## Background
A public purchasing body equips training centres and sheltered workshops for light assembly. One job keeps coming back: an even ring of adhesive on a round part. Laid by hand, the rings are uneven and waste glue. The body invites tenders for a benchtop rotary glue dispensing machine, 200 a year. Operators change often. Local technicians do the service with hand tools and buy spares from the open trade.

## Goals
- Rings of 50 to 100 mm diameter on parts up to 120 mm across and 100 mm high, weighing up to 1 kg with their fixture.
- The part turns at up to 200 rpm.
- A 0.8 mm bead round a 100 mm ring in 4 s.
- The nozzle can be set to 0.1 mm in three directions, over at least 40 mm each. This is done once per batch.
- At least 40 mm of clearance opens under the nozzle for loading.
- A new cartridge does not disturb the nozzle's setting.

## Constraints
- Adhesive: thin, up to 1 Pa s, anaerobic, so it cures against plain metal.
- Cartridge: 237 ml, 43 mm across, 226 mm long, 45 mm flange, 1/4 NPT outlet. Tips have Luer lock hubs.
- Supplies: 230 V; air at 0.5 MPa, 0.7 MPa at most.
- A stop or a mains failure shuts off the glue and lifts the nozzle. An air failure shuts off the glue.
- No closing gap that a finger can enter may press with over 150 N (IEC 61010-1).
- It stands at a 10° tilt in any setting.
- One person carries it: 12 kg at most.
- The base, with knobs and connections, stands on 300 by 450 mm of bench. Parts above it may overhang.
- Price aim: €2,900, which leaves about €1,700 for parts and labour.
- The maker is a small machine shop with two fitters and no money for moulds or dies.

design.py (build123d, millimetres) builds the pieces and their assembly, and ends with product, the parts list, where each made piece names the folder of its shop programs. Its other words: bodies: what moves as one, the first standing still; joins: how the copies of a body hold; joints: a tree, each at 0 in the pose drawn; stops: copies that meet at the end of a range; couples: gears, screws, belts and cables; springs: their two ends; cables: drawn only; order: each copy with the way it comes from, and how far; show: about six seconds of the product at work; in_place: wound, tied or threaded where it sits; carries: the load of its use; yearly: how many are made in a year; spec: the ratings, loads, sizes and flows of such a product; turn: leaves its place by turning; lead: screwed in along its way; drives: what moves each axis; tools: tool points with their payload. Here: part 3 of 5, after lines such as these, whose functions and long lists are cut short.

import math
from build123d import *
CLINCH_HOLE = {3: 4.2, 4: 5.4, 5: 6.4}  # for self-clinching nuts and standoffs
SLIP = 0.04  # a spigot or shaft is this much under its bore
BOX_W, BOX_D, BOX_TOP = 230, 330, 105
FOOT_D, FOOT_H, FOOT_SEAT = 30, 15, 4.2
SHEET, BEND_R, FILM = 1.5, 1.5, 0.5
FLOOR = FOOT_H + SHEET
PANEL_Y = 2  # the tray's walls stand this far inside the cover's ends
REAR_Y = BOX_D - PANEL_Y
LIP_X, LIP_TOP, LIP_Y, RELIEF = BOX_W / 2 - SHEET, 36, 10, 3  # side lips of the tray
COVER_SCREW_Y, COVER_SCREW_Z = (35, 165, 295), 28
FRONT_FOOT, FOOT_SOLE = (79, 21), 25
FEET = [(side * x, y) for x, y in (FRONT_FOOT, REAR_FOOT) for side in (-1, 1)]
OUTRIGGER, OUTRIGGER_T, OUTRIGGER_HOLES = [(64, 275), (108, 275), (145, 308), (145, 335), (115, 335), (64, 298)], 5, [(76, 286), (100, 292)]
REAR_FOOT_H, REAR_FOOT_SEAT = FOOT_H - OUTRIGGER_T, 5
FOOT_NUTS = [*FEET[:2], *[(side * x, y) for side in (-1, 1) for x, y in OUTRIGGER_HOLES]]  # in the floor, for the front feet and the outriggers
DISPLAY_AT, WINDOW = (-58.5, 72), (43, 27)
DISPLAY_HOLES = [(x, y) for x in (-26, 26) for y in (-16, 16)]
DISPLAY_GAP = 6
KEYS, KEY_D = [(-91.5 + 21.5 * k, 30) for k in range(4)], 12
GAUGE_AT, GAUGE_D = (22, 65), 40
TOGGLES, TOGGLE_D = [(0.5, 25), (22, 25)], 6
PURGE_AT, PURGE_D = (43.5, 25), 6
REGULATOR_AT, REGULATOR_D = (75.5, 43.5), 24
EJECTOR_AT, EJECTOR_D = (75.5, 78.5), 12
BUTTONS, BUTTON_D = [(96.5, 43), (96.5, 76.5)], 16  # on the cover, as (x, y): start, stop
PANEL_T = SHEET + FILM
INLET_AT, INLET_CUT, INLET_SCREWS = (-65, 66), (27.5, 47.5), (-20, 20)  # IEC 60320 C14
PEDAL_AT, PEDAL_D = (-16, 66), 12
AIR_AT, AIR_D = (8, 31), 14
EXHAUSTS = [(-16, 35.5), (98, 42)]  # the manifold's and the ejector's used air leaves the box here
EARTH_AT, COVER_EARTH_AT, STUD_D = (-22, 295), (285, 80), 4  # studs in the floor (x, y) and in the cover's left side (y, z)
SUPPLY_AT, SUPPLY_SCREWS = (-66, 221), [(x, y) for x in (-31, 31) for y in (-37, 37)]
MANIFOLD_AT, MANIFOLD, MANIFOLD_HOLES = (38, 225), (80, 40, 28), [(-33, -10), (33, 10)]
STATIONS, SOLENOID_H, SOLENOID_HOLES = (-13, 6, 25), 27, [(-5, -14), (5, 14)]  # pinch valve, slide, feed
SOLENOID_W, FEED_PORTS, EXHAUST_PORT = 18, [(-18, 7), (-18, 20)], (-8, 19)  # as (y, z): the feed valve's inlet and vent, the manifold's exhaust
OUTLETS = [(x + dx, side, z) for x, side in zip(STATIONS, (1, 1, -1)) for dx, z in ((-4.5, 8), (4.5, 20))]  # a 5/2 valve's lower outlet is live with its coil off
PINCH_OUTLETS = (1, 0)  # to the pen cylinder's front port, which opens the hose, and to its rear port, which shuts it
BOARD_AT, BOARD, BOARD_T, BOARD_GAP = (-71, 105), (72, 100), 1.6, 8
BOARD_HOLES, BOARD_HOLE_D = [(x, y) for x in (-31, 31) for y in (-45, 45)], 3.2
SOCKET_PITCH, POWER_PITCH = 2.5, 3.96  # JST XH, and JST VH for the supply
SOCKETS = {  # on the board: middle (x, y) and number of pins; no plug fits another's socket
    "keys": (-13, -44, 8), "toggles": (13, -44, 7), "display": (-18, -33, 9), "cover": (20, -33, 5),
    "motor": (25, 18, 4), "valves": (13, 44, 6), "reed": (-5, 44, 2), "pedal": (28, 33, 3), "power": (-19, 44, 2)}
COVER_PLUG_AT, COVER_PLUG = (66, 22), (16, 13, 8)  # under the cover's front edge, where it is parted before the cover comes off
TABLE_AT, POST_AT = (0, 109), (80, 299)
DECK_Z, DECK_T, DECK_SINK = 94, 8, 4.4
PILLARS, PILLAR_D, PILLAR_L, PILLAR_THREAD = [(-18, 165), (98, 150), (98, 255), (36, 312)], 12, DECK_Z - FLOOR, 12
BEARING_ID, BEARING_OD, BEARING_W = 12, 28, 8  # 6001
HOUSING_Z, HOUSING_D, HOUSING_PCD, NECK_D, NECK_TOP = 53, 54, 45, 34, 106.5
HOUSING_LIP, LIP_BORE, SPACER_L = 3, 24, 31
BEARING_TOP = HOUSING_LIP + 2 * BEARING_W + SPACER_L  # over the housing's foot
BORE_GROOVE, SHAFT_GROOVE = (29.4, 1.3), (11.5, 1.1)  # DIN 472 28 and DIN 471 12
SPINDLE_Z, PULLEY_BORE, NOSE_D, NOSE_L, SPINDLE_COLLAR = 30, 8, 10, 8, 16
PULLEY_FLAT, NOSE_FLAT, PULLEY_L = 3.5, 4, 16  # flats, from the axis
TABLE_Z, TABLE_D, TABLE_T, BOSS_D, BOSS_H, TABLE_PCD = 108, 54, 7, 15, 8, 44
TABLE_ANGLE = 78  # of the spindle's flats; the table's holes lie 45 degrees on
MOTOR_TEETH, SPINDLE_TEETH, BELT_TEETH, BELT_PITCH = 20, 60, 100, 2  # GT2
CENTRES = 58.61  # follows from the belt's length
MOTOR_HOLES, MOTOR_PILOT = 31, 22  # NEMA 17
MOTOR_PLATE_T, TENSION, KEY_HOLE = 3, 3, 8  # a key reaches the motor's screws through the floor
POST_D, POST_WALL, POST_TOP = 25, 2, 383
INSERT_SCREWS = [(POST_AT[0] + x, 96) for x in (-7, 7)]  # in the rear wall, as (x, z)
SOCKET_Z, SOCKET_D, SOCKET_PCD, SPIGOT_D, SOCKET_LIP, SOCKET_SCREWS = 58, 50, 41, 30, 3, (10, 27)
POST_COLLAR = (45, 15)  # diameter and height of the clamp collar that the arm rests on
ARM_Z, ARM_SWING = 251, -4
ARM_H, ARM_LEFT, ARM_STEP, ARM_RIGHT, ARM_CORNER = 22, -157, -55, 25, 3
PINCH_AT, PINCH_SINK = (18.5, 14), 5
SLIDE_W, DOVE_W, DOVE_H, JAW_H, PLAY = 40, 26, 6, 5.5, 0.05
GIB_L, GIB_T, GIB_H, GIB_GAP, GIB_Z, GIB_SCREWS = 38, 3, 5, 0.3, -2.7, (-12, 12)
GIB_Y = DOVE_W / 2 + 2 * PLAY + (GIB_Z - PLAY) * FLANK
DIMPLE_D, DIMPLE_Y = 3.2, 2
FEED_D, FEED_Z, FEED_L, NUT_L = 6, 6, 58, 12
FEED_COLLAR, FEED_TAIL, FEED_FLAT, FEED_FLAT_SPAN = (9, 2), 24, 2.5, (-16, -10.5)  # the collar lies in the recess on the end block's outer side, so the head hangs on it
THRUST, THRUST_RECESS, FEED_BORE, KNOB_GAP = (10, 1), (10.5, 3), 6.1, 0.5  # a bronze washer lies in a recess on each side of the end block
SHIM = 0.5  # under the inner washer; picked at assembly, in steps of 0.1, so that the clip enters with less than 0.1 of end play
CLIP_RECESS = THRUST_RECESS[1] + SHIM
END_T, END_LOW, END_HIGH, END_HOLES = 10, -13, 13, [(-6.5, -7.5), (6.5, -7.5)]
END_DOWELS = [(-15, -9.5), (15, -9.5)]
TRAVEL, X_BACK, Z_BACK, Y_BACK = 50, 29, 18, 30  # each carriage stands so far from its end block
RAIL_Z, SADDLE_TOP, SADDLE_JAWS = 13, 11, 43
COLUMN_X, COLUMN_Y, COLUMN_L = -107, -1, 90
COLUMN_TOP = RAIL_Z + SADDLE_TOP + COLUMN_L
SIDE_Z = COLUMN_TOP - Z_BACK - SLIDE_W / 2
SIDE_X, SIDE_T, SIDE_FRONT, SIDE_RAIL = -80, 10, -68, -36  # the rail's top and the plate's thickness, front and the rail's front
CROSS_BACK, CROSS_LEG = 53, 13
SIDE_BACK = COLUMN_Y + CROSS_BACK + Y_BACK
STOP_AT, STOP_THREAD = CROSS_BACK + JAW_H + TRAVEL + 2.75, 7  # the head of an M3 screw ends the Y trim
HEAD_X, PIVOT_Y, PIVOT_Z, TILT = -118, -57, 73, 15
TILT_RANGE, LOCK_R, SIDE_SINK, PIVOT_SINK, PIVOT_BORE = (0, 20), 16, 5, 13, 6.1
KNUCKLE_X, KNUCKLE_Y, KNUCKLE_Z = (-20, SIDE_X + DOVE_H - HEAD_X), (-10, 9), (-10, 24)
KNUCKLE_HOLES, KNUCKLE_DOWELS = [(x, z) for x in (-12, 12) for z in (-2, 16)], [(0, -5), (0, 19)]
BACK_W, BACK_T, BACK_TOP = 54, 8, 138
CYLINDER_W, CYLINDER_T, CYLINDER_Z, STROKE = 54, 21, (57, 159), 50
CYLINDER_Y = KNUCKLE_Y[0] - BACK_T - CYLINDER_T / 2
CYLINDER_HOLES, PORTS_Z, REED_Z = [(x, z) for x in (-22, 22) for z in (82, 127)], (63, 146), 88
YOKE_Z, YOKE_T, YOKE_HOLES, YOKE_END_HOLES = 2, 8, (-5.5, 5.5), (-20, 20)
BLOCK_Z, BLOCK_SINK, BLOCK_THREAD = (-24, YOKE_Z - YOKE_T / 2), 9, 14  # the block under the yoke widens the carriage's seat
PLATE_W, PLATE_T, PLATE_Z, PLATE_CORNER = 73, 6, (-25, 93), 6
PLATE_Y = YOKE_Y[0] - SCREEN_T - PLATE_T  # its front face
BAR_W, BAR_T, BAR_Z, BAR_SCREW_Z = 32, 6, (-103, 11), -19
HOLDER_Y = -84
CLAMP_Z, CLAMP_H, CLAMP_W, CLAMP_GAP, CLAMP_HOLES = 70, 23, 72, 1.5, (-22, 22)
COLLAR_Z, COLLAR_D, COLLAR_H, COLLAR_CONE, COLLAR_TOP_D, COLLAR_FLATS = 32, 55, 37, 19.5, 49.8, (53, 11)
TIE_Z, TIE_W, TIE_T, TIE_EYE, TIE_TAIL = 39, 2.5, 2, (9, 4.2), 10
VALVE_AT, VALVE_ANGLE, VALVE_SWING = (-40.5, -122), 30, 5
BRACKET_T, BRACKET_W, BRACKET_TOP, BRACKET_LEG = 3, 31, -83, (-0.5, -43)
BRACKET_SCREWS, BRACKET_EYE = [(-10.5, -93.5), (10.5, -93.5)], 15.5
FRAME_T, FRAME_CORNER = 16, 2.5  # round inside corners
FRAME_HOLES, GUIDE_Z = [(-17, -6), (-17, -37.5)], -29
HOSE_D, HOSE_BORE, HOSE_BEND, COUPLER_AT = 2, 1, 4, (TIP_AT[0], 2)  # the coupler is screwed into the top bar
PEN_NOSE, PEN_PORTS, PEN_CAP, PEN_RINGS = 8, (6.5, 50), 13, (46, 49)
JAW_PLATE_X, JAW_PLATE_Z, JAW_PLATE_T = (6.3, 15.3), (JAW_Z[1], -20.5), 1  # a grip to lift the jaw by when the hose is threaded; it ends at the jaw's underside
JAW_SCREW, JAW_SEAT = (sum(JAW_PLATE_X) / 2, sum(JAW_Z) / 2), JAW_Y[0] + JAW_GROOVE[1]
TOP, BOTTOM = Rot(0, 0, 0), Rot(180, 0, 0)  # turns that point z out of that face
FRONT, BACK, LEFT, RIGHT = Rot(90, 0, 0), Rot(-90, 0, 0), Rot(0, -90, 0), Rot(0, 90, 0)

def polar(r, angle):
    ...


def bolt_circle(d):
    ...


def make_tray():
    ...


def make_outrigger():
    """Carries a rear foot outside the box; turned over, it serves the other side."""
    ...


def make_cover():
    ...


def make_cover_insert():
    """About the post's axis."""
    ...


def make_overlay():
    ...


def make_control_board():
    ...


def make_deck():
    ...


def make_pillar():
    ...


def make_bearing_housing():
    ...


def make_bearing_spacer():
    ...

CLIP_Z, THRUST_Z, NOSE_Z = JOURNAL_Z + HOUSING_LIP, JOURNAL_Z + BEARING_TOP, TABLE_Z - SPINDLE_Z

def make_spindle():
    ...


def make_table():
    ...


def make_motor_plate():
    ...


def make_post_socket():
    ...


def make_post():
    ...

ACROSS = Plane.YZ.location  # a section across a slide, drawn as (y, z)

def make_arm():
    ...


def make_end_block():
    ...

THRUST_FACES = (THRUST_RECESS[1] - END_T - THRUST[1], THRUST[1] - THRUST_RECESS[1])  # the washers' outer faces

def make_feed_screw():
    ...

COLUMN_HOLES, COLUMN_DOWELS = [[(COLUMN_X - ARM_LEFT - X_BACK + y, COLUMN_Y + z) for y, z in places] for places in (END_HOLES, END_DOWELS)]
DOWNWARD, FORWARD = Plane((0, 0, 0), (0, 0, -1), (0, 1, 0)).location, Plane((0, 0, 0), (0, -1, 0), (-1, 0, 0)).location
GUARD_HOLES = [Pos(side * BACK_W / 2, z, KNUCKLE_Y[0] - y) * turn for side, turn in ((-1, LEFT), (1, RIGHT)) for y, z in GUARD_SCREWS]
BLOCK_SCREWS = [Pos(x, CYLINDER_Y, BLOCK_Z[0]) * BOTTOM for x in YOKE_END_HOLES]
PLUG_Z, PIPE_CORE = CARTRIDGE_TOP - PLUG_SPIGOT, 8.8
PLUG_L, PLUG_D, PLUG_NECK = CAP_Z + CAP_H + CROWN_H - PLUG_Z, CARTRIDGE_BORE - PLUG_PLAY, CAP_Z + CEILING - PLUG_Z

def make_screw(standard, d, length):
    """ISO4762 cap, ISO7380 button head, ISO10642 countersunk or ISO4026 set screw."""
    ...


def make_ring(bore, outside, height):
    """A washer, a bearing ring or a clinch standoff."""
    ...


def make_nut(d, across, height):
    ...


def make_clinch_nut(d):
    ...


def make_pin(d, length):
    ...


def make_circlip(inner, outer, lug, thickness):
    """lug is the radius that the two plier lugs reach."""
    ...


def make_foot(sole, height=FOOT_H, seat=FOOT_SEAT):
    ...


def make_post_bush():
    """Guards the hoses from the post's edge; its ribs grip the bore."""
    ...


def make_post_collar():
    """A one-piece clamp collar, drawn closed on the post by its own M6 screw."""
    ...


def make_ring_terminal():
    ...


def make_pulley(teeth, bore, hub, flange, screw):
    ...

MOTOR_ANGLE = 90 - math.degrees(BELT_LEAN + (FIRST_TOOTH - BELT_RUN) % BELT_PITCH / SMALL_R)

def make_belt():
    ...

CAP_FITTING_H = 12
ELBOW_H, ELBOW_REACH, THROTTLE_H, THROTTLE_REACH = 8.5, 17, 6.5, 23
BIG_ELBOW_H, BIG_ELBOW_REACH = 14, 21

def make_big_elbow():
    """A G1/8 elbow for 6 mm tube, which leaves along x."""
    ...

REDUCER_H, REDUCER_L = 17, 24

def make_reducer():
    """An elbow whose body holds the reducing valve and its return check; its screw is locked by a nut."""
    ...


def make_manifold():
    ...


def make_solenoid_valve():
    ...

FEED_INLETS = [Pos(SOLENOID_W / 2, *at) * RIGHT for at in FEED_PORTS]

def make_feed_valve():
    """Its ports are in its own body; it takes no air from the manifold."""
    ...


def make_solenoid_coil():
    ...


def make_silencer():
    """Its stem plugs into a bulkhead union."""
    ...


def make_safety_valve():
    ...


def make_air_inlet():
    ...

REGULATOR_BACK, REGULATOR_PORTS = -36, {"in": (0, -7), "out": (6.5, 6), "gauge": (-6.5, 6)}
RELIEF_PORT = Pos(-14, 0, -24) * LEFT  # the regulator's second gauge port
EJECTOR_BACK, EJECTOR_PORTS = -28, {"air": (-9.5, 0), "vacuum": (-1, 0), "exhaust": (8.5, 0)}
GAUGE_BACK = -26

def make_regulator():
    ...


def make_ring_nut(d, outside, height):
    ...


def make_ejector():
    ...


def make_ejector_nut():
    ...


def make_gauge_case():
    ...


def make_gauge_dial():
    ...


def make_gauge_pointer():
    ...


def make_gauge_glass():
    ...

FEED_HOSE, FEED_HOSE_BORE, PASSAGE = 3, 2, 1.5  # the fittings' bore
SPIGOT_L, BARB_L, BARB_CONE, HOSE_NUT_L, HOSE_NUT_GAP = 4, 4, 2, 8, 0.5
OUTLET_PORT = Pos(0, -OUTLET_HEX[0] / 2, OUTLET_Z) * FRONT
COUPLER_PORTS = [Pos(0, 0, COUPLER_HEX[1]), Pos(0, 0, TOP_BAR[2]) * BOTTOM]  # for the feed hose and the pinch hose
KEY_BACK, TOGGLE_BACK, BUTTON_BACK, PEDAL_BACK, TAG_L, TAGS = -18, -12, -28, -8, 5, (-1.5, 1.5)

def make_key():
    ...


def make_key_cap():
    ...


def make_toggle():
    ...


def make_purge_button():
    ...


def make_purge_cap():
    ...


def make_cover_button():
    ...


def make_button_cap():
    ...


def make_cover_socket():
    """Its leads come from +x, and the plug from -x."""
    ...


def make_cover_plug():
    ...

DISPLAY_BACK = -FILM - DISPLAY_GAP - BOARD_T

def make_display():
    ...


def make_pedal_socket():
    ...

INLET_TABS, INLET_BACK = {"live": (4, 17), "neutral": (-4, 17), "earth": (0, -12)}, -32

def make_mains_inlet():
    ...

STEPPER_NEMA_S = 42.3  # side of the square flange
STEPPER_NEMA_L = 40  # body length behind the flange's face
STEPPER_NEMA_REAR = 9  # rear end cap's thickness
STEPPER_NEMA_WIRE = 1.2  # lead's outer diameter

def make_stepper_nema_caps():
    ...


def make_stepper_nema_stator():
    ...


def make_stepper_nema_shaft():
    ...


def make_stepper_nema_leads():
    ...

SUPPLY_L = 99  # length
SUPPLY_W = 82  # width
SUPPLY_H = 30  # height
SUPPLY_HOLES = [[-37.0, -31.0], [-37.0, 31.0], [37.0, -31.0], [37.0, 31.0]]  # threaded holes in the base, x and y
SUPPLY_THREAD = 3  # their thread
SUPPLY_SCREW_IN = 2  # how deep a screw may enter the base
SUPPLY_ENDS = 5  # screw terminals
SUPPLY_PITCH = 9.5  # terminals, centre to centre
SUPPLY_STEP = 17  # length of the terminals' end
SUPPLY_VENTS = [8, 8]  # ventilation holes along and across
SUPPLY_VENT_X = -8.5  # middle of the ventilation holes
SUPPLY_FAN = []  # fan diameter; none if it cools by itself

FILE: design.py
def make_supply_supply():
    edge = SUPPLY_L / 2 - SUPPLY_STEP  # the cover ends here, the terminals begin
    side = -SUPPLY_W / 2 + 3 + SUPPLY_ENDS * SUPPLY_PITCH / 2  # middle of the terminals
    low = Align.CENTER, Align.CENTER, Align.MIN
    with BuildPart() as supply:
        with Locations((-SUPPLY_STEP / 2, 0, 0)):
            Box(SUPPLY_L - SUPPLY_STEP, SUPPLY_W, SUPPLY_H, align=low)
        Box(SUPPLY_L, SUPPLY_W, 1.5, align=low)
        with Locations((edge + SUPPLY_STEP / 2 - 1, side, 0)):
            Box(SUPPLY_STEP - 2, SUPPLY_ENDS * SUPPLY_PITCH + 1.5, SUPPLY_H - 13, align=low)
        with Locations(*[(edge + SUPPLY_STEP / 2 - 1, side + (k - SUPPLY_ENDS / 2) * SUPPLY_PITCH, 0) for k in range(SUPPLY_ENDS + 1)]):
            Box(SUPPLY_STEP - 2, 1.5, SUPPLY_H - 5, align=low)
        with Locations(*[(edge + SUPPLY_STEP / 2, side + (k + 0.5 - SUPPLY_ENDS / 2) * SUPPLY_PITCH, SUPPLY_H - 13) for k in range(SUPPLY_ENDS)]):
            Cylinder(SUPPLY_PITCH * 0.35, 2.5, align=low)  # terminal screws
        with Locations(*[(edge + SUPPLY_STEP / 2, side + (k + 0.5 - SUPPLY_ENDS / 2) * SUPPLY_PITCH, SUPPLY_H - 10.5) for k in range(SUPPLY_ENDS)]):
            Box(SUPPLY_PITCH * 0.6, 1, 1.6, mode=Mode.SUBTRACT)
        with Locations(Location((edge, SUPPLY_W / 2 - 5, SUPPLY_H / 2), (0, 90, 0))):
            Cylinder(2.5, 4, align=low)  # trims the output voltage
        with Locations((SUPPLY_VENT_X, 0, SUPPLY_H)):
            with GridLocations(8, 8, *SUPPLY_VENTS):
                Cylinder(2.5, 2, mode=Mode.SUBTRACT)
        for fan in SUPPLY_FAN:
            with BuildSketch(Plane.XY.offset(SUPPLY_H)):
                with Locations((-SUPPLY_L / 2 + fan / 2 + 8, 0)):
                    for r in (1, 0.78, 0.56):
                        Circle(r * fan / 2)
                        Circle(r * fan / 2 - 4, mode=Mode.SUBTRACT)
                    Rectangle(fan, 3, mode=Mode.SUBTRACT)
                    Rectangle(3, fan, mode=Mode.SUBTRACT)
            extrude(amount=-1, mode=Mode.SUBTRACT)
        with Locations(*[(x, y, 0) for x, y in SUPPLY_HOLES]):
            Cylinder(SUPPLY_THREAD / 2, SUPPLY_SCREW_IN, align=low, mode=Mode.SUBTRACT)
    return supply.part


def make_supply_terminal_cover():
    edge = SUPPLY_L / 2 - SUPPLY_STEP
    with BuildPart() as cover:
        with Locations((edge + 0.3, -SUPPLY_W / 2 + 3 + SUPPLY_ENDS * SUPPLY_PITCH / 2, SUPPLY_H - 0.5)):
            Box(SUPPLY_STEP - 0.3, SUPPLY_ENDS * SUPPLY_PITCH + 1.5, 1.2, align=(Align.MIN, Align.CENTER, Align.MAX))
        with Locations((SUPPLY_L / 2, -SUPPLY_W / 2 + 3 + SUPPLY_ENDS * SUPPLY_PITCH / 2, SUPPLY_H - 0.5)):
            Box(1.2, SUPPLY_ENDS * SUPPLY_PITCH + 1.5, 7, align=(Align.MAX, Align.CENTER, Align.MAX))
    return cover.part


OUTLET_FITTING_TUBE = 4  # tube outside diameter
OUTLET_FITTING_D = 5  # thread diameter, major
OUTLET_FITTING_PITCH = 0.8  # thread pitch
OUTLET_FITTING_LT = 4  # thread length
OUTLET_FITTING_HEX = 10  # width across flats
OUTLET_FITTING_HEX_H = 4  # height of the hexagon
OUTLET_FITTING_BODY = 9.8  # body diameter
OUTLET_FITTING_H = 14.5  # height of the body over the seat
OUTLET_FITTING_COLLAR = 2.2  # height of the release collar over the body
OUTLET_FITTING_INSERT = 15  # depth that the tube goes in, from the collar's top
OUTLET_FITTING_ORIFICE = 2.5  # narrowest bore


def make_outlet_fitting_body():
    up, down = (Align.CENTER, Align.CENTER, Align.MIN), (Align.CENTER, Align.CENTER, Align.MAX)
    with BuildPart() as body:
        Cylinder(OUTLET_FITTING_BODY / 2, OUTLET_FITTING_H, align=up)
        chamfer(body.faces().sort_by(Axis.Z)[-1].edges(), 0.6)
        with BuildSketch():
            RegularPolygon(OUTLET_FITTING_HEX / 2, 6, major_radius=False)
        extrude(amount=OUTLET_FITTING_HEX_H)
        Cylinder(OUTLET_FITTING_D / 2, OUTLET_FITTING_LT, align=down)
        chamfer(body.faces().sort_by(Axis.Z)[0].edges(), OUTLET_FITTING_PITCH * 0.6)
        Cylinder(OUTLET_FITTING_ORIFICE / 2, 2 * OUTLET_FITTING_H + 2 * OUTLET_FITTING_LT, mode=Mode.SUBTRACT)
        with Locations((0, 0, OUTLET_FITTING_H)):
            Cylinder(OUTLET_FITTING_TUBE / 2 + 0.1, OUTLET_FITTING_INSERT - OUTLET_FITTING_COLLAR, align=down, mode=Mode.SUBTRACT)  # the tube stops here
            Cylinder(OUTLET_FITTING_TUBE / 2 + 1, 6, align=down, mode=Mode.SUBTRACT)  # room for the collar's sleeve
    return body.part


def make_outlet_fitting_collar():
    up = (Align.CENTER, Align.CENTER, Align.MIN)
    with BuildPart() as collar:
        with Locations((0, 0, OUTLET_FITTING_H - 4.5)):
            Cylinder(OUTLET_FITTING_TUBE / 2 + 0.95, 4.5 + OUTLET_FITTING_COLLAR, align=up)
        with Locations((0, 0, OUTLET_FITTING_H + 1.1)):
            Cylinder(OUTLET_FITTING_TUBE / 2 + 2, OUTLET_FITTING_COLLAR - 1.1, align=up)
        chamfer(collar.faces().sort_by(Axis.Z)[-1].edges(), 0.3)
        with Locations((0, 0, OUTLET_FITTING_H)):
            Cylinder(OUTLET_FITTING_TUBE / 2 + 0.1, 20, mode=Mode.SUBTRACT)
    return collar.part


AIR_FITTING_TUBE = 6  # tube outside diameter
AIR_FITTING_D = 9.73  # thread diameter, major
AIR_FITTING_PITCH = 0.907  # thread pitch
AIR_FITTING_LT = 6  # thread length
AIR_FITTING_HEX = 13  # width across flats
AIR_FITTING_HEX_H = 5  # height of the hexagon
AIR_FITTING_BODY = 11.8  # body diameter
AIR_FITTING_H = 16.5  # height of the body over the seat
AIR_FITTING_COLLAR = 2.5  # height of the release collar over the body
AIR_FITTING_INSERT = 17  # depth that the tube goes in, from the collar's top
AIR_FITTING_ORIFICE = 4.5  # narrowest bore


def make_air_fitting_body():
    up, down = (Align.CENTER, Align.CENTER, Align.MIN), (Align.CENTER, Align.CENTER, Align.MAX)
    with BuildPart() as body:
        Cylinder(AIR_FITTING_BODY / 2, AIR_FITTING_H, align=up)
        chamfer(body.faces().sort_by(Axis.Z)[-1].edges(), 0.6)
        with BuildSketch():
            RegularPolygon(AIR_FITTING_HEX / 2, 6, major_radius=False)
        extrude(amount=AIR_FITTING_HEX_H)
        Cylinder(AIR_FITTING_D / 2, AIR_FITTING_LT, align=down)
        chamfer(body.faces().sort_by(Axis.Z)[0].edges(), AIR_FITTING_PITCH * 0.6)
        Cylinder(AIR_FITTING_ORIFICE / 2, 2 * AIR_FITTING_H + 2 * AIR_FITTING_LT, mode=Mode.SUBTRACT)
        with Locations((0, 0, AIR_FITTING_H)):
            Cylinder(AIR_FITTING_TUBE / 2 + 0.1, AIR_FITTING_INSERT - AIR_FITTING_COLLAR, align=down, mode=Mode.SUBTRACT)  # the tube stops here
            Cylinder(AIR_FITTING_TUBE / 2 + 1, 6, align=down, mode=Mode.SUBTRACT)  # room for the collar's sleeve
    return body.part


def make_air_fitting_collar():
    up = (Align.CENTER, Align.CENTER, Align.MIN)
    with BuildPart() as collar:
        with Locations((0, 0, AIR_FITTING_H - 4.5)):
            Cylinder(AIR_FITTING_TUBE / 2 + 0.95, 4.5 + AIR_FITTING_COLLAR, align=up)
        with Locations((0, 0, AIR_FITTING_H + 1.1)):
            Cylinder(AIR_FITTING_TUBE / 2 + 2, AIR_FITTING_COLLAR - 1.1, align=up)
        chamfer(collar.faces().sort_by(Axis.Z)[-1].edges(), 0.3)
        with Locations((0, 0, AIR_FITTING_H)):
            Cylinder(AIR_FITTING_TUBE / 2 + 0.1, 20, mode=Mode.SUBTRACT)
    return collar.part


# ---------------------------------------------------------------- frames
SPINDLE = Pos(*TABLE_AT, 0) * Rot(0, 0, TABLE_ANGLE)
HOUSING = Pos(*TABLE_AT, HOUSING_Z)
MOTOR = HOUSING * Pos(CENTRES, 0, 0)
ROTOR = MOTOR * Rot(0, 0, MOTOR_ANGLE)
SOCKET = Pos(*POST_AT, SOCKET_Z)
VALVE_BANK = Pos(*MANIFOLD_AT, FLOOR)
CONTROL = Pos(*BOARD_AT, FOOT_H + BOARD_GAP)
ARM = Pos(*POST_AT, ARM_Z) * Rot(0, 0, ARM_SWING)
X_RAIL = ARM * Pos(ARM_LEFT, 0, RAIL_Z)
Z_RAIL = ARM * Pos(COLUMN_X, COLUMN_Y, COLUMN_TOP) * DOWNWARD
Y_RAIL = ARM * Pos(SIDE_X, SIDE_BACK, SIDE_Z) * FORWARD
RAILS = [X_RAIL, Z_RAIL, Y_RAIL]
FEEDS = [rail * Pos(0, 0, FEED_Z) * RIGHT for rail in RAILS]
KNOBS = [feed * Pos(0, 0, -END_T - KNOB_GAP) * BOTTOM for feed in FEEDS]
GIBS = [rail * Pos(x, 0, GIB_Z) * Rot(0, 0, turn) * Pos(0, GIB_Y, 0)
        for rail, x, turn in zip(RAILS, (X_BACK + SADDLE_JAWS / 2, Z_BACK + SLIDE_W / 2, Y_BACK + CROSS_BACK / 2), (180, 0, 0))]
HEAD = ARM * Pos(HEAD_X, PIVOT_Y, PIVOT_Z) * Rot(-TILT, 0, 0)
CYLINDER = HEAD * Pos(0, CYLINDER_Y, 0)
THROTTLES = [CYLINDER * Pos(-CYLINDER_W / 2, 0, z) * LEFT * Rot(0, 0, turn) for z, turn in zip(PORTS_Z, (15, 0))]
REED = CYLINDER * Pos(CYLINDER_W / 2, 0, REED_Z) * RIGHT
BACK_PLATE = HEAD * Pos(0, KNUCKLE_Y[0], 0) * FRONT
GUARDS = [HEAD * Pos(x, 0, 0) * ACROSS for x in (-BACK_W / 2 - SHEET, BACK_W / 2)]
HOLDER = HEAD * Pos(0, HOLDER_Y, 0)
CLAMP = HOLDER * Pos(0, 0, CLAMP_Z)
STRAPS = [HOLDER * Rot(0, 0, turn) * Pos(0, -COLLAR_D / 2, TIE_Z) * FRONT for turn in (0, 180)]
OUTLET = HOLDER * Rot(0, 0, -125)
BRACKET = HEAD * Pos(0, PLATE_Y - BAR_T, 0) * FRONT
VALVE = HEAD * Pos(VALVE_AT[0], PLATE_Y - BAR_T - BRACKET_T - FRAME_T / 2, VALVE_AT[1]) * Rot(0, -VALVE_ANGLE, 0)
COUPLER = VALVE * Pos(*COUPLER_AT)
HOSE_NUTS = [port * Pos(0, 0, HOSE_NUT_GAP) for port in (OUTLET * OUTLET_PORT, *[COUPLER * port for port in COUPLER_PORTS])]
ELBOWS = [VALVE * Pos(-PEN_CAP / 2, 0, z) * LEFT * Rot(0, 0, turn) for z, turn in zip(PEN_PORTS, (12, 0))]

def on_panel(at):
    return Pos(at[0], PANEL_Y - FILM, at[1]) * FRONT


def on_rear(at):
    return Plane((at[0], REAR_Y, at[1]), (-1, 0, 0), (0, 1, 0)).location


def behind(depth):
    return Pos(0, 0, -depth) * BOTTOM


def point(frame, *at):
    return [round(v, 3) for v in (frame * Pos(*at)).position]


def way(frame, *direction):
    return [round(v, 6) for v in ((frame * Pos(*direction)).position - frame.position).normalized()]


SIDES = [Pos(0, y, COVER_SCREW_Z) * turn for turn in (LEFT, RIGHT) for y in COVER_SCREW_Y]
AIR_OUTLETS = [VALVE_BANK * Pos(x, side * MANIFOLD[1] / 2, z) * (BACK if side > 0 else FRONT) for x, side, z in OUTLETS]
REDUCER = AIR_OUTLETS[3] * Rot(0, 0, -90)  # in the outlet that drives the head down
STRAIGHT_OUTLETS = [*AIR_OUTLETS[:3], *AIR_OUTLETS[4:]]
AIR_SUPPLY = Pos(AIR_AT[0], MANIFOLD_AT[1] + MANIFOLD[1] / 2, AIR_AT[1]) * BACK
SOLENOIDS = [VALVE_BANK * Pos(x, 0, MANIFOLD[2]) for x in STATIONS]
FEED_ELBOWS = [SOLENOIDS[2] * port * Rot(0, 0, -90) for port in FEED_INLETS]
BIG_ELBOWS = [SOLENOIDS[2] * Pos(0, 0, SOLENOID_H) * Rot(0, 0, 180), VALVE_BANK * Pos(-MANIFOLD[0] / 2, *EXHAUST_PORT) * LEFT * Rot(0, 0, 90)]  # to the cartridge, and to the open
UNIONS = [on_rear(at) for at in EXHAUSTS]
COVER_SOCKET = Pos(*COVER_PLUG_AT, BOX_TOP - SHEET)
DOWELS = [*[rail * Pos(0, y, z) * LEFT for rail in RAILS for y, z in END_DOWELS], *[Z_RAIL * Pos(COLUMN_L, y, z) * RIGHT for y, z in END_DOWELS],
          *[BACK_PLATE * Pos(*at) for at in KNUCKLE_DOWELS]]  # each on its joint, with z out of the piece that it is pressed into
# The inlet's earth lies under a nut of its own; the supply's and the cover's follow. The rings lie on bare steel, masked from the paint
FLOOR_STUD, COVER_STUD = Pos(*EARTH_AT, FLOOR), Pos(SHEET - BOX_W / 2, *COVER_EARTH_AT) * RIGHT
EARTH_RINGS = [stud * Pos(0, 0, z) * Rot(0, 0, turn) for stud, z, turn in ((FLOOR_STUD, 0, 160), (FLOOR_STUD, 4.45, 210), (FLOOR_STUD, 5.2, 115), (COVER_STUD, 0, -90))]
EARTH_WASHERS = [EARTH_RINGS[k] * Pos(0, 0, 0.75) for k in (0, 2, 3)]
EARTH_NUTS = [washer * Pos(0, 0, 0.5) for washer in EARTH_WASHERS]
POWER = Pos(*SUPPLY_AT, FLOOR) * Rot(0, 0, 90)
BUTTON_SEATS = [Pos(*at, BOX_TOP) for at in BUTTONS]
CAP_FITTING = HOLDER * Pos(0, 0, PLUG_Z + PLUG_L)

# Each set of screws: standard, thread, length, and where its heads bear.
# Threadlocker goes on the screws of table, pulleys, motor, gibs, knobs, pivot, cylinder and yoke, and on the barrel's lower thread and the guide knob
SCREWS = {
    "Foot screw": ("ISO4762", 5, 10, [Pos(*at, FOOT_H - FOOT_SEAT) * BOTTOM for at in FEET[:2]]),
    "Outrigger screw": ("ISO7380", 5, 10, [Pos(*at, FOOT_H - OUTRIGGER_T) * BOTTOM for at in FOOT_NUTS[2:]]),
    "Rear foot screw": ("ISO7380", 5, 10, [Pos(*at, REAR_FOOT_H - REAR_FOOT_SEAT) * BOTTOM for at in FEET[2:]]),
    "Cover screw": ("ISO7380", 4, 8, [side * Pos(0, 0, BOX_W / 2) for side in SIDES]),
    "Display screw": ("ISO7380", 3, 6, [on_panel(DISPLAY_AT) * Pos(*at, DISPLAY_BACK) * BOTTOM for at in DISPLAY_HOLES]),
    "Board screw": ("ISO7380", 3, 6, [CONTROL * Pos(*at, BOARD_T) for at in BOARD_HOLES]),
    "Supply screw": ("ISO7380", 3, 3, [Pos(*SUPPLY_AT, FOOT_H) * Pos(*at) * BOTTOM for at in SUPPLY_SCREWS]),  # the supply allows 2 mm of screw at most
    "Inlet screw": ("ISO7380", 3, 8, [on_rear(INLET_AT) * Pos(x, 0, 3) for x in INLET_SCREWS]),
    "Insert screw": ("ISO7380", 3, 5, [on_rear(at) * Pos(0, 0, SHEET) for at in INSERT_SCREWS]),
    "Manifold screw": ("ISO7380", 4, 8, [VALVE_BANK * Pos(*at, -SHEET) * BOTTOM for at in MANIFOLD_HOLES]),
    "Solenoid screw": ("ISO4762", 3, 30, [valve * Pos(*at, SOLENOID_H - 1) for valve in SOLENOIDS for at in SOLENOID_HOLES]),
    "Pillar screw": ("ISO7380", 5, 10, [Pos(*at, FOOT_H) * BOTTOM for at in PILLARS]),
    "Deck screw": ("ISO4762", 5, 12, [Pos(*at, DECK_Z + DECK_T - DECK_SINK) for at in PILLARS]),
    "Housing screw": ("ISO4762", 4, 12, [Pos(*TABLE_AT, DECK_Z + DECK_T - DECK_SINK) * Pos(*at) for at in bolt_circle(HOUSING_PCD)]),
    "Socket screw": ("ISO4762", 4, 12, [Pos(*POST_AT, DECK_Z + DECK_T - DECK_SINK) * Pos(*at) for at in bolt_circle(SOCKET_PCD)]),
    "Motor plate screw": ("ISO4762", 4, 12, [HOUSING * Pos(*at, -MOTOR_PLATE_T) * BOTTOM for at in bolt_circle(HOUSING_PCD)]),
    "Motor screw": ("ISO4762", 3, 6, [MOTOR * Pos(*at, -MOTOR_PLATE_T) * BOTTOM for at in bolt_circle(MOTOR_HOLES * math.sqrt(2))]),
    "Post screw": ("ISO4026", 6, 12, [SOCKET * Pos(0, -(POST_D - SLIP) / 2 - 12, z) * FRONT for z in SOCKET_SCREWS]),
    "Table screw": ("ISO4026", 4, 12, [SPINDLE * Pos(NOSE_FLAT + 12, 0, TABLE_Z + TABLE_T / 2) * RIGHT]),
    "Spindle pulley screw": ("ISO4026", 4, 6, [SPINDLE * Pos(PULLEY_FLAT + 6, 0, SPINDLE_Z + PULLEY_L - 3.5) * RIGHT]),
    "Motor pulley screw": ("ISO4026", 3, 5, [ROTOR * Pos(2 + 5, 0, SPINDLE_Z - HOUSING_Z + PULLEY_L - 3.5) * RIGHT]),
    "Arm screw": ("ISO4762", 5, 30, [ARM * Pos(PINCH_AT[0], PINCH_SINK - SLIDE_W / 2, PINCH_AT[1]) * FRONT]),
    "End block screw": ("ISO4762", 4, 16, [rail * Pos(DECK_SINK - END_T, y, z) * LEFT for rail in RAILS for y, z in END_HOLES]),
    "Gib screw": ("ISO4026", 3, 6, [gib * Pos(x, DIMPLE_Y + 6, 0) * BACK for gib in GIBS for x in GIB_SCREWS]),
    "Knob screw": ("ISO4026", 4, 5, [knob * Pos(FEED_FLAT + 5, 0, 3) * RIGHT for knob in KNOBS]),
    "Column screw": ("ISO4762", 4, 16, [X_RAIL * Pos(X_BACK + x, y, PLAY + DECK_SINK) * BOTTOM for x, y in COLUMN_HOLES]),
    "Stop screw": ("ISO4762", 3, 6, [Y_RAIL * Pos(STOP_AT, 0, 0)]),
    "Pivot screw": ("ISO4762", 6, 16, [HEAD * Pos(KNUCKLE_X[1] + SIDE_T - SIDE_SINK + 0.6, 0, 0) * RIGHT]),
    "Lock screw": ("ISO4762", 5, 16, [HEAD * Pos(KNUCKLE_X[1] + SIDE_T - SIDE_SINK, 0, LOCK_R) * RIGHT]),
    "Knuckle screw": ("ISO4762", 4, 12, [HEAD * Pos(x, KNUCKLE_Y[0] - BACK_T + DECK_SINK, z) * FRONT for x, z in KNUCKLE_HOLES]),
    "Cylinder screw": ("ISO4762", 4, 10, [HEAD * Pos(x, KNUCKLE_Y[0] - DECK_SINK, z) * BACK for x, z in CYLINDER_HOLES]),
    "Guard screw": ("ISO7380", 3, 6, [BACK_PLATE * hole * Pos(0, 0, SHEET) for hole in GUARD_HOLES]),
    "Reed screw": ("ISO7380", 3, 8, [REED * Pos(-5, 0, 5)]),
    "Yoke screw": ("ISO10642", 4, 20, [BRACKET * Pos(x, YOKE_Z) for x in YOKE_HOLES]),
    "Bar screw": ("ISO10642", 4, 25, [BRACKET * Pos(x, BAR_SCREW_Z) for x in YOKE_HOLES]),
    "Block screw": ("ISO4762", 4, 20, [HEAD * hole * Pos(0, 0, -BLOCK_SINK) for hole in BLOCK_SCREWS]),
    "Clamp screw": ("ISO10642", 5, 16, [HEAD * Pos(x, PLATE_Y + PLATE_T, CLAMP_Z + CLAMP_H / 2) * BACK for x in CLAMP_HOLES]),
    "Tie screw": ("ISO7380", 4, 6, [strap * Pos(0, 0, TIE_T) for strap in STRAPS]),
    "Bracket screw": ("ISO4762", 4, 8, [BRACKET * Pos(*at, BRACKET_T + 0.8) for at in BRACKET_SCREWS]),
    "Frame screw": ("ISO4762", 4, 12, [VALVE * Pos(x, FRAME_T / 2 + BRACKET_T, z) * BACK for x, z in FRAME_HOLES]),
    "Jaw screw": ("ISO7380", 3, 5, [VALVE * Pos(JAW_SCREW[0], JAW_SEAT - JAW_PLATE_T, JAW_SCREW[1]) * FRONT]),
}


def on_head(x, y, z):
    return point(HEAD, x, y, z)


def copies(piece, places):
    return [place * piece for place in places]


def screws(name):
    *size, places = SCREWS[name]
    return copies(make_screw(*size), places)


# ---------------------------------------------------------------- hoses and leads
def run(body, radius, *corners):
    """Straight lengths from corner to corner, joined by bends of one radius."""
    corners = [Vector(corner) for corner in corners]
    ways = [(b - a).normalized() for a, b in zip(corners, corners[1:])]
    stations = [(corners[0], ways[0])]
    for corner, before, after in zip(corners[1:], ways, ways[1:]):
        tangent = radius * math.tan(math.radians(before.get_angle(after)) / 2)
        stations += [(corner - before * tangent, before), (corner + after * tangent, after)]
    return [[body, [round(v, 2) for v in at], [round(v, 4) for v in heading]] for at, heading in [*stations, (corners[-1], ways[-1])]]


def arch(start, stations, end):
    """A free curve through (body, point) stations, between two straight runs."""
    points = [Vector(at) for at in (start[-1][1], *(at for _, at in stations), end[0][1])]
    return [*start, *[[body, [round(v, 2) for v in at], [round(v, 4) for v in ((at - before).normalized() + (after - at).normalized()).normalized()]]
                      for (body, _), before, at, after in zip(stations, points, points[1:], points[2:])], *end]


def cable(d, finish, through):
    return {"d": d, "finish": finish, "through": through}


def beside(stations, *shift):
    return [(body, Vector(at) + Vector(shift)) for body, at in stations]


def up_post(lane, z):
    """From the height z under the socket to the post's top."""
    return [(POST_AT[0] + lane[0], POST_AT[1] + lane[1], height) for height in (z, POST_TOP)]


def from_outlet(k, straight):
    return [point(AIR_OUTLETS[k], 0, 0, OUTLET_FITTING_H + OUTLET_FITTING_COLLAR + s) for s in (-10, straight)]


def into_elbow(body, elbow, height, reach):
    return run(body, 0, *[point(elbow, reach + s, 0, height) for s in (4, -8)])


def from_elbow(elbow, height, reach, straight):
    return [point(elbow, reach + s, 0, height) for s in (-8, straight)]


def from_nut(k):
    """From the root of a barb to the mouth of its nut."""
    return [point(HOSE_NUTS[k], 0, 0, z) for z in (SPIGOT_L - HOSE_NUT_GAP, HOSE_NUT_L + 1)]


def behind_panel(at, port, back, y):
    """The mouth of a panel unit's port, and the point behind it at y."""
    mouth = point(on_panel(at), *port, back - 1)
    return [mouth, (mouth[0], y, mouth[2])]


TUBE, BIG_TUBE, TUBE_R, BIG_TUBE_R, LEAD_D, LEAD_R, MAINS_D, MAINS_R, SENSOR_D, SENSOR_R = 4, 6, 13, 20, 1.2, 4.5, 2.2, 7, 1.4, 10
POWER_D, BINDER_D, BINDER_R = 1.6, 1.6, 4.9
AIR_LANE, SENSOR_LANE, SLIDE_LANES, VALVE_LANES = (6, 0), (-1.5, 0), [(0.5, 4.5), (0.5, -4.5)], [(-5.5, 2.3), (-5.5, -2.3)]  # in the post
AIR_ARCH = [("box", (96, 299, 434)), ("box", (101, 295, 500)), ("box", (85, 285, 556)), ("carriage", (47, 268, 599)), ("carriage", (1, 252, 613)), ("carriage", (-32, 238, 592))]
SLIDE_ARCH = [("box", (88, 299, 425)), ("box", (83, 296, 498)), ("head", (51, 290, 547)), ("head", (4, 281, 563)), ("head", (-30, 277, 555))]
VALVE_ARCH = [("box", (58, 300, 445)), ("box", (23, 300, 496)), ("head", (-15, 298, 527)), ("head", (-76, 283, 543)), ("carriage", (-136, 253, 524)),
              ("carriage", (-179, 210, 468)), ("carriage", (-184, 188, 410)), ("carriage", (-153, 178, 327))]
PAIR = (TUBE / 2 + 0.05, -TUBE / 2 - 0.05)
SENSOR_SHIFT = (-2.3, 0, -1.6)
REED_LOOP = [(8, -24, 222), (-6, -10, 185), (0, -5, 152), (24, -5, 137), (49, -10, 127), (58, -20, 109)]

SLIDE_DROPS = [[("head", on_head(-14, -27, 203)), ("head", on_head(-30, -29.5, 186))], [("head", on_head(-16, -21, 200)), ("head", on_head(-32, -20, 152))]]
VALVE_DROPS = [[("valve", point(VALVE, -13, 10, 60))], []]
# Bights in the box pay out through the post when the arm is raised
SLIDE_BIGHTS = [[(39.5, 274, 77), (-30, 284, 77), (-30, 256, 77), (72, 256, 77), (72, 262, 42)], [(48.5, 262, 82), (-28, 288, 82), (-28, 260, 82), (78, 252, 82), (78, 258, 49)]]
FEED_ARCH = (22, 1.5, 28.5)  # in the valve's frame
SLIDE_STARTS = [from_outlet(2, 13.5), from_elbow(REDUCER, REDUCER_H, ELBOW_REACH, 0)[:1]]
AIR_BIGHT = [(-4, 182, 85.5), (100, 182, 85.5), (100, 182, 28), (86, 236, 28)]
HOSES = [
    cable(BIG_TUBE, "clear", run("box", 0, point(on_rear(AIR_AT), 0, 0, -9), point(AIR_SUPPLY, 0, 0, 4))),
    *[cable(TUBE, "clear", arch(run("box", TUBE_R, *from_outlet(n, 13), *up_post(VALVE_LANES[k], FLOOR + OUTLETS[n][2])),
                                [*beside(VALVE_ARCH, 0, PAIR[k], 0), *VALVE_DROPS[k]], into_elbow("valve", ELBOWS[k], ELBOW_H, ELBOW_REACH))) for k, n in enumerate(PINCH_OUTLETS)],
    *[cable(TUBE, "clear", arch(run("box", TUBE_R, *SLIDE_STARTS[k], *SLIDE_BIGHTS[k], *up_post(SLIDE_LANES[k], SLIDE_BIGHTS[k][-1][2])),
                                [*beside(SLIDE_ARCH, 0, PAIR[k], 0), *SLIDE_DROPS[1 - k]], into_elbow("head", THROTTLES[k], THROTTLE_H, THROTTLE_REACH))) for k in (0, 1)],
    cable(TUBE, "clear", run("box", TUBE_R, *from_outlet(4, 10), (52, 150, 22), (52, 66, 22), *behind_panel(EJECTOR_AT, EJECTOR_PORTS["air"], EJECTOR_BACK, 66)[::-1])),
    cable(TUBE, "clear", run("box", TUBE_R, *from_outlet(5, 10), (65, 150, 22), (65, 86, 22), *behind_panel(REGULATOR_AT, REGULATOR_PORTS["in"], REGULATOR_BACK, 56)[::-1])),
    cable(TUBE, "clear", run("box", TUBE_R, *behind_panel(REGULATOR_AT, REGULATOR_PORTS["out"], REGULATOR_BACK, 54), (89, 76, 51.5), (89, 152, 51.5),
                             *from_elbow(FEED_ELBOWS[0], ELBOW_H, ELBOW_REACH, 10)[::-1])),
    cable(TUBE, "clear", run("box", TUBE_R, *behind_panel(EJECTOR_AT, EJECTOR_PORTS["vacuum"], EJECTOR_BACK, 50), (84, 78, 64.5), (84, 152, 64.5),
                             *from_elbow(FEED_ELBOWS[1], ELBOW_H, ELBOW_REACH, 10)[::-1])),
    cable(TUBE, "clear", run("box", TUBE_R, *behind_panel(REGULATOR_AT, REGULATOR_PORTS["gauge"], REGULATOR_BACK, 60), *behind_panel(GAUGE_AT, (0, 0), GAUGE_BACK, 60)[::-1])),
    cable(BIG_TUBE, "clear", run("box", BIG_TUBE_R, *behind_panel(EJECTOR_AT, EJECTOR_PORTS["exhaust"], EJECTOR_BACK, 52), (108, 76, 42), (108, 268, 42),
                                 *[point(UNIONS[1], 0, 0, z) for z in (-30, -9)])),
    cable(BIG_TUBE, "clear", run("box", 0, from_elbow(BIG_ELBOWS[1], BIG_ELBOW_H, BIG_ELBOW_REACH, 0)[0], point(UNIONS[0], 0, 0, -9))),
    cable(BIG_TUBE, "clear", arch(run("box", BIG_TUBE_R, *from_elbow(BIG_ELBOWS[0], BIG_ELBOW_H, BIG_ELBOW_REACH, 46), *AIR_BIGHT, *up_post(AIR_LANE, 28)),
                                  AIR_ARCH, run("carriage", 0, *[point(CAP_FITTING, 0, 0, z) for z in (CAP_FITTING_H + 2, 0)]))),
    cable(FEED_HOSE, "clear", arch(run("carriage", 0, *from_nut(0)), [("valve", point(VALVE, *FEED_ARCH))], run("valve", 0, *from_nut(1)[::-1]))),
]


def socket_pin(name, k, z):
    x, y, count = SOCKETS[name]
    return point(CONTROL, x + (k - (count - 1) / 2) * (POWER_PITCH if name == "power" else SOCKET_PITCH), y, z)


def to_board(name, first, terminals, heading, straight, height, *corners, d=LEAD_D):
    """Leads from a unit's terminals, side by side round the corners, and down to a socket's pins."""
    leads = []
    for k, terminal in enumerate(terminals):
        shift, pin = Vector(1, 1, 1) * d * k, first + k
        through = run("box", max(LEAD_R, 3 * d), terminal, Vector(terminal) + Vector(heading) * straight, *[Vector(corner) + shift for corner in corners],
                      socket_pin(name, pin, height), socket_pin(name, pin, BOARD_T))
        leads.append(cable(d, ("red plastic", "black plastic")[k % 2], through))
    return leads


def tags(frame, back):
    return [point(frame, x, 0, back - TAG_L) for x in TAGS]


def cover_pin(k, x):
    """0 and 1 start, 2 and 3 stop."""
    return point(COVER_SOCKET, x, (1.5 - k) * SOCKET_PITCH, -COVER_PLUG[2] / 2)


def button_leads(k, height, d):
    """From a button's tags, up beside it and along under the cover to the socket there."""
    leads = []
    for side, tag in enumerate(tags(BUTTON_SEATS[k], BUTTON_BACK)):
        x, low, pin = 111 - 2.5 * side, tag[2] - 8 + 2.5 * side, cover_pin(2 * k + 1 - side, COVER_PLUG[0])
        over = height + 2 * (1 - side)
        corners = tag, (*tag[:2], low), (x, tag[1], low), (x, tag[1], over), (x, pin[1], over), Vector(pin) + Vector(6, 0, 0), pin
        leads.append(cable(d, ("red plastic", "black plastic")[side], run("box", max(LEAD_R, 3 * d), *corners)))
    return leads


def supply_terminal(k, out=0):
    """0 live, 1 neutral, 2 earth, 3 minus, 4 plus."""
    return point(POWER, SUPPLY_L / 2 - 5 + out, -SUPPLY_W / 2 + 3 + (SUPPLY_ENDS - 0.5 - k) * SUPPLY_PITCH, SUPPLY_H - 11.8)


def inlet_tab(name, out=0):
    return point(on_rear(INLET_AT), *INLET_TABS[name], INLET_BACK - out)


def earth_lug(k, out=0):
    return point(EARTH_RINGS[k], 12 + out, 0, 2.15)


REAR, FORE = (0, 1, 0), (0, -1, 0)
COVER_LOOP = [(10, 40, 92), (-80, 44, 92), (-80, 76, 80), (-44, 84, 72)]
LEADS = [
    *[cable(MAINS_D, colour, run("box", MAINS_R, inlet_tab(name), inlet_tab(name, 12), supply_terminal(k, 18), supply_terminal(k)))
      for k, (name, colour) in enumerate((("live", "brown plastic"), ("neutral", "blue plastic")))],
    cable(MAINS_D, "green plastic", run("box", MAINS_R, inlet_tab("earth"), inlet_tab("earth", 8), Vector(inlet_tab("earth", 8)) + Vector(0, 0, -16), earth_lug(0, 30), earth_lug(0))),
    cable(MAINS_D, "green plastic", run("box", MAINS_R, earth_lug(1), earth_lug(1, 9), supply_terminal(2, 12), supply_terminal(2))),
    cable(MAINS_D, "green plastic", run("box", MAINS_R, earth_lug(2), earth_lug(2, 12), (-100, 318, 30), (-100, 275, 56), (-100, 100, 56), earth_lug(3, 173), earth_lug(3))),
    *to_board("power", 0, [supply_terminal(4), supply_terminal(3)], REAR, 12, 38, (-40, 278, 60), d=POWER_D),
    *[lead for k, at in enumerate(KEYS) for lead in to_board("keys", 2 * k, tags(on_panel(at), KEY_BACK), REAR, 10, 24)],
    *[lead for k, at in enumerate([*TOGGLES, PURGE_AT]) for lead in to_board("toggles", 2 * k, tags(on_panel(at), TOGGLE_BACK), REAR, 12 + 4 * k, 24)],
    *to_board("display", 0, [point(on_panel(DISPLAY_AT), (k - 3.5) * SOCKET_PITCH, 0, DISPLAY_BACK - 7) for k in range(8)], REAR, 14, 36),
    *button_leads(0, 90, LEAD_D),
    *button_leads(1, 95, POWER_D),
    # The loop lets the cover be drawn forward until its plug is outside the box
    *[lead for first, pins in ((0, (0, 1)), (3, (2, 3))) for lead in to_board(
        "cover", first, [cover_pin(k, -COVER_PLUG[0] / 2) for k in pins], (-1, 0, 0), 14, 40 + 2 * first,
        *[Vector(corner) + Vector(-1.5, 1.5, 1.5) * first for corner in COVER_LOOP], d=POWER_D)],
    *to_board("motor", 0, [point(MOTOR * BOTTOM, (k - 1.5) * 1.05 * STEPPER_NEMA_WIRE, -STEPPER_NEMA_S / 2 - 12, 0.6 * STEPPER_NEMA_REAR - STEPPER_NEMA_L) for k in range(4)],
              REAR, 8, 30, (-28, 142, 56)),
    *[lead for k, valve in enumerate(SOLENOIDS) for lead in to_board("valves", 2 * k, [point(valve, x, -65, 18.5) for x in TAGS], FORE, 6 + 2 * k, 26)],
    *to_board("pedal", 0, tags(on_rear(PEDAL_AT), PEDAL_BACK), FORE, 14, 44),
    *[cable(SENSOR_D, "dark grey plastic", arch(
        run("box", SENSOR_R, socket_pin("reed", k, BOARD_T), socket_pin("reed", k, 36), (-12 + side, 205, 58), (-12 + side, 321, 50), (74 + side, 321, 50),
            *up_post((SENSOR_LANE[0] + side, SENSOR_LANE[1]), 50)),
        beside([*beside(SLIDE_ARCH[:-1], *SENSOR_SHIFT), *[("head", on_head(*at)) for at in REED_LOOP]], side, 0, side / 2),
        run("head", 0, on_head(37, CYLINDER_Y, REED_Z - 7 + side), point(REED, 7 - side, 0, 5)))) for k, side in enumerate((-SENSOR_D / 2, SENSOR_D / 2))],
]


def ties(stations, *picks):
    """Black nylon ties, drawn tight round a bundle of hoses."""
    along = arch([[None, (*POST_AT, POST_TOP)]], stations, [[None, point(ELBOWS[1], ELBOW_REACH, 0, ELBOW_H)]])[1:]
    rings = [(body, Plane(at, z_dir=heading).location) for body, at, heading in (along[k] for k in picks)]
    return [cable(BINDER_D, "black plastic", [[body, point(ring, *polar(BINDER_R, a), 0), way(ring, *polar(1, a + 90), 0)] for a in range(0, 361, 60)]) for body, ring in rings]


TIES = [*ties(SLIDE_ARCH, 0, 1, 3), *ties(VALVE_ARCH, 0, 3, 5, 7)]

if __name__ == "__main__":
    key_cap, button, button_cap = make_key_cap(), make_cover_button(), make_button_cap()
    bearings = [HOUSING * Pos(0, 0, z) for z in (HOUSING_LIP, BEARING_TOP - BEARING_W)]
    assembly = Compound(children=[
        Pos(0, 0, 0) * make_tray(),  # Tray-1
        Pos(0, 0, 0) * make_cover(),  # Cover-1
        Pos(*POST_AT, 0) * make_cover_insert(),  # Cover insert-1
        *copies(make_clinch_nut(3), [on_rear(at) * behind(SHEET) for at in INSERT_SCREWS]),  # Insert nut
        *screws("Insert screw"),  # Insert screw
        Pos(0, PANEL_Y, 0) * FRONT * make_overlay(),  # Overlay-1
        *copies(make_foot(FOOT_SOLE), [Pos(*at, FOOT_H) for at in FEET[:2]]),  # Foot
        *copies(make_outrigger(), [Pos(0, 0, FOOT_H) * Rot(0, 180, 0), Pos(0, 0, FOOT_H - OUTRIGGER_T)]),  # Outrigger
        *copies(make_foot(FOOT_D, REAR_FOOT_H, REAR_FOOT_SEAT), [Pos(*at, REAR_FOOT_H) for at in FEET[2:]]),  # Rear foot
        *copies(make_clinch_nut(5), [Pos(*at, FLOOR) for at in FOOT_NUTS]),  # Foot nut
        *screws("Foot screw"),  # Foot screw
        *screws("Outrigger screw"),  # Outrigger screw
        *screws("Rear foot screw"),  # Rear foot screw
        *copies(make_clinch_nut(4), [side * Pos(0, 0, LIP_X - SHEET) * BOTTOM for side in SIDES]),  # Cover nut
        *screws("Cover screw"),  # Cover screw
        on_panel(DISPLAY_AT) * make_display(),  # Display-1
        *copies(make_ring(3, CLINCH_HOLE[3], DISPLAY_GAP), [on_panel(DISPLAY_AT) * Pos(*at) * behind(FILM) for at in DISPLAY_HOLES]),  # Display standoff
        *screws("Display screw"),  # Display screw
        *copies(make_key(), map(on_panel, KEYS)),  # Key
        on_panel(KEYS[0]) * key_cap,  # Red key cap-1
        on_panel(KEYS[1]) * key_cap,  # Yellow key cap-1
        *copies(key_cap, map(on_panel, KEYS[2:])),  # Green key cap
        *copies(make_nut(KEY_D, 14, 2), [on_panel(at) * behind(PANEL_T) for at in KEYS]),  # Key nut
        *copies(make_toggle(), map(on_panel, TOGGLES)),  # Toggle switch
        on_panel(PURGE_AT) * make_purge_button(),  # Purge button-1
        on_panel(PURGE_AT) * make_purge_cap(),  # Purge button cap-1
        *copies(make_nut(TOGGLE_D, 9, 2), map(on_panel, [*TOGGLES, PURGE_AT])),  # Toggle nut
        on_panel(GAUGE_AT) * make_gauge_case(),  # Gauge case-1
        on_panel(GAUGE_AT) * make_gauge_dial(),  # Gauge dial-1
        on_panel(GAUGE_AT) * make_gauge_pointer(),  # Gauge pointer-1
        on_panel(GAUGE_AT) * make_gauge_glass(),  # Gauge glass-1
        on_panel(GAUGE_AT) * behind(PANEL_T) * make_ring_nut(GAUGE_D, 48, 6),  # Gauge nut-1
        on_panel(REGULATOR_AT) * make_regulator(),  # Regulator-1
        on_panel(REGULATOR_AT) * make_ring_nut(REGULATOR_D, 31, 5),  # Regulator nut-1
        on_panel(REGULATOR_AT) * RELIEF_PORT * make_safety_valve(),  # Safety valve-1
        on_panel(EJECTOR_AT) * make_ejector(),  # Ejector-1
        on_panel(EJECTOR_AT) * make_ejector_nut(),  # Ejector nut-1
        BUTTON_SEATS[0] * button,  # Start button-1
        BUTTON_SEATS[1] * button,  # Stop button-1
        BUTTON_SEATS[0] * button_cap,  # Start cap-1
        BUTTON_SEATS[1] * button_cap,  # Stop cap-1
        *copies(make_nut(BUTTON_D, 19, 3), [seat * behind(SHEET) for seat in BUTTON_SEATS]),  # Button nut
        COVER_SOCKET * make_cover_socket(),  # Cover socket-1
        COVER_SOCKET * make_cover_plug(),  # Cover plug-1
        on_rear(INLET_AT) * make_mains_inlet(),  # Mains inlet-1
        *copies(make_clinch_nut(3), [on_rear(INLET_AT) * Pos(x, 0) * behind(SHEET) for x in INLET_SCREWS]),  # Inlet nut
        *screws("Inlet screw"),  # Inlet screw
        on_rear(PEDAL_AT) * make_pedal_socket(),  # Pedal socket-1
        on_rear(PEDAL_AT) * make_nut(PEDAL_D, 14, 2),  # Pedal nut-1
        on_rear(AIR_AT) * make_air_inlet(),  # Air inlet-1
        on_rear(AIR_AT) * behind(SHEET) * make_nut(AIR_D, 17, 4),  # Air inlet nut-1
        *copies(make_air_inlet(), UNIONS),  # Exhaust union
        *copies(make_nut(AIR_D, 17, 4), [union * behind(SHEET) for union in UNIONS]),  # Exhaust nut
        *copies(make_silencer(), UNIONS),  # Silencer
        *copies(make_pin(STUD_D, 12), [stud * Pos(0, 0, -SHEET) for stud in (FLOOR_STUD, COVER_STUD)]),  # Earth stud
        *copies(make_ring(4.3, 8, 0.5), EARTH_WASHERS),  # Earth washer
        *copies(make_ring_terminal(), EARTH_RINGS),  # Earth terminal
        *copies(make_nut(STUD_D, 7, 3.2), EARTH_NUTS),  # Earth nut
        POWER * make_supply_supply(),  # Power supply-1
        POWER * make_supply_terminal_cover(),  # Terminal cover-1
        *screws("Supply screw"),  # Supply screw
        CONTROL * make_control_board(),  # Control board-1
        *copies(make_ring(3, CLINCH_HOLE[3], BOARD_GAP), [CONTROL * Pos(*at, -BOARD_GAP) for at in BOARD_HOLES]),  # Board standoff
        *screws("Board screw"),  # Board screw
        VALVE_BANK * make_manifold(),  # Manifold-1
        *screws("Manifold screw"),  # Manifold screw
        *copies(make_solenoid_valve(), SOLENOIDS[:2]),  # Solenoid valve
        *copies(make_solenoid_coil(), SOLENOIDS[:2]),  # Solenoid coil
        SOLENOIDS[2] * make_feed_valve(),  # Feed valve-1
        SOLENOIDS[2] * make_solenoid_coil(),  # Feed coil-1
        *screws("Solenoid screw"),  # Solenoid screw
        *copies(make_outlet_fitting_body(), STRAIGHT_OUTLETS),  # Outlet fitting
        *copies(make_outlet_fitting_collar(), STRAIGHT_OUTLETS),  # Outlet collar
        REDUCER * make_reducer(),  # Slide reducer-1
        AIR_SUPPLY * make_air_fitting_body(),  # Supply fitting-1
        AIR_SUPPLY * make_air_fitting_collar(),  # Supply collar-1
        *copies(make_big_elbow(), BIG_ELBOWS),  # Big elbow
        *copies(make_pillar(), [Pos(*at, FLOOR) for at in PILLARS]),  # Pillar
        *screws("Pillar screw"),  # Pillar screw
        Pos(0, 0, DECK_Z) * make_deck(),  # Deck-1
        *screws("Deck screw"),  # Deck screw
        HOUSING * make_bearing_housing(),  # Bearing housing-1
        *screws("Housing screw"),  # Housing screw
        *copies(make_ring(BEARING_ID, 17.1, BEARING_W), bearings),  # Bearing inner ring
        *copies(make_ring(17.3, BEARING_OD, BEARING_W), bearings),  # Bearing outer ring
        HOUSING * Pos(0, 0, HOUSING_LIP + BEARING_W) * make_bearing_spacer(),  # Bearing spacer-1

        HOUSING * Pos(0, 0, BEARING_TOP) * make_circlip(24, BORE_GROOVE[0], 9.9, 1.2),  # Bore circlip-1
        SPINDLE * Pos(0, 0, SPINDLE_Z) * make_spindle(),  # Spindle-1
        SPINDLE * Pos(0, 0, SPINDLE_Z + CLIP_Z - 1) * make_circlip(SHAFT_GROOVE[0], 14.6, 8.6, 1),  # Shaft circlip-1
        SPINDLE * Pos(0, 0, TABLE_Z) * make_table(),  # Table-1
        *screws("Table screw"),  # Table screw
        SPINDLE * Pos(0, 0, SPINDLE_Z + PULLEY_L) * BOTTOM * make_pulley(SPINDLE_TEETH, PULLEY_BORE, 20, 42, 4),  # Spindle pulley-1
        *screws("Spindle pulley screw"),  # Spindle pulley screw
        HOUSING * Pos(0, 0, -MOTOR_PLATE_T) * make_motor_plate(),  # Motor plate-1
        *screws("Motor plate screw"),  # Motor plate screw
        MOTOR * BOTTOM * make_stepper_nema_caps(),  # Stepper caps-1
        MOTOR * BOTTOM * make_stepper_nema_stator(),  # Stepper stator-1
        MOTOR * BOTTOM * make_stepper_nema_leads(),  # Stepper leads-1
        ROTOR * BOTTOM * Rot(0, 0, -90) * make_stepper_nema_shaft(),  # Stepper shaft-1
        *screws("Motor screw"),  # Motor screw
        ROTOR * Pos(0, 0, SPINDLE_Z - HOUSING_Z + PULLEY_L) * BOTTOM * make_pulley(MOTOR_TEETH, 5, 16, 16, 3),  # Motor pulley-1
        *screws("Motor pulley screw"),  # Motor pulley screw
        Pos(*TABLE_AT, SPINDLE_Z + 4.5) * make_belt(),  # Belt-1
        SOCKET * make_post_socket(),  # Post socket-1
        *screws("Socket screw"),  # Socket screw
        SOCKET * Pos(0, 0, SOCKET_LIP) * make_post(),  # Post-1
        *screws("Post screw"),  # Post screw
        Pos(*POST_AT, ARM_Z - POST_COLLAR[1]) * make_post_collar(),  # Post collar-1
        Pos(*POST_AT, POST_TOP) * make_post_bush(),  # Post bush-1
        ARM * make_arm(),  # Arm-1
        *screws("Arm screw"),  # Arm screw
        *copies(make_end_block(), RAILS),  # End block
        *screws("End block screw"),  # End block screw
        *copies(make_feed_screw(), FEEDS),  # Feed screw
        *copies(make_ring(FEED_BORE, *THRUST), [feed * Pos(0, 0, z) for feed in FEEDS for z in (THRUST_FACES[0], -THRUST_RECESS[1])]),  # Thrust washer
        *copies(make_ring(FEED_BORE, THRUST[0], SHIM), [feed * Pos(0, 0, -CLIP_RECESS) for feed in FEEDS]),  # Feed shim
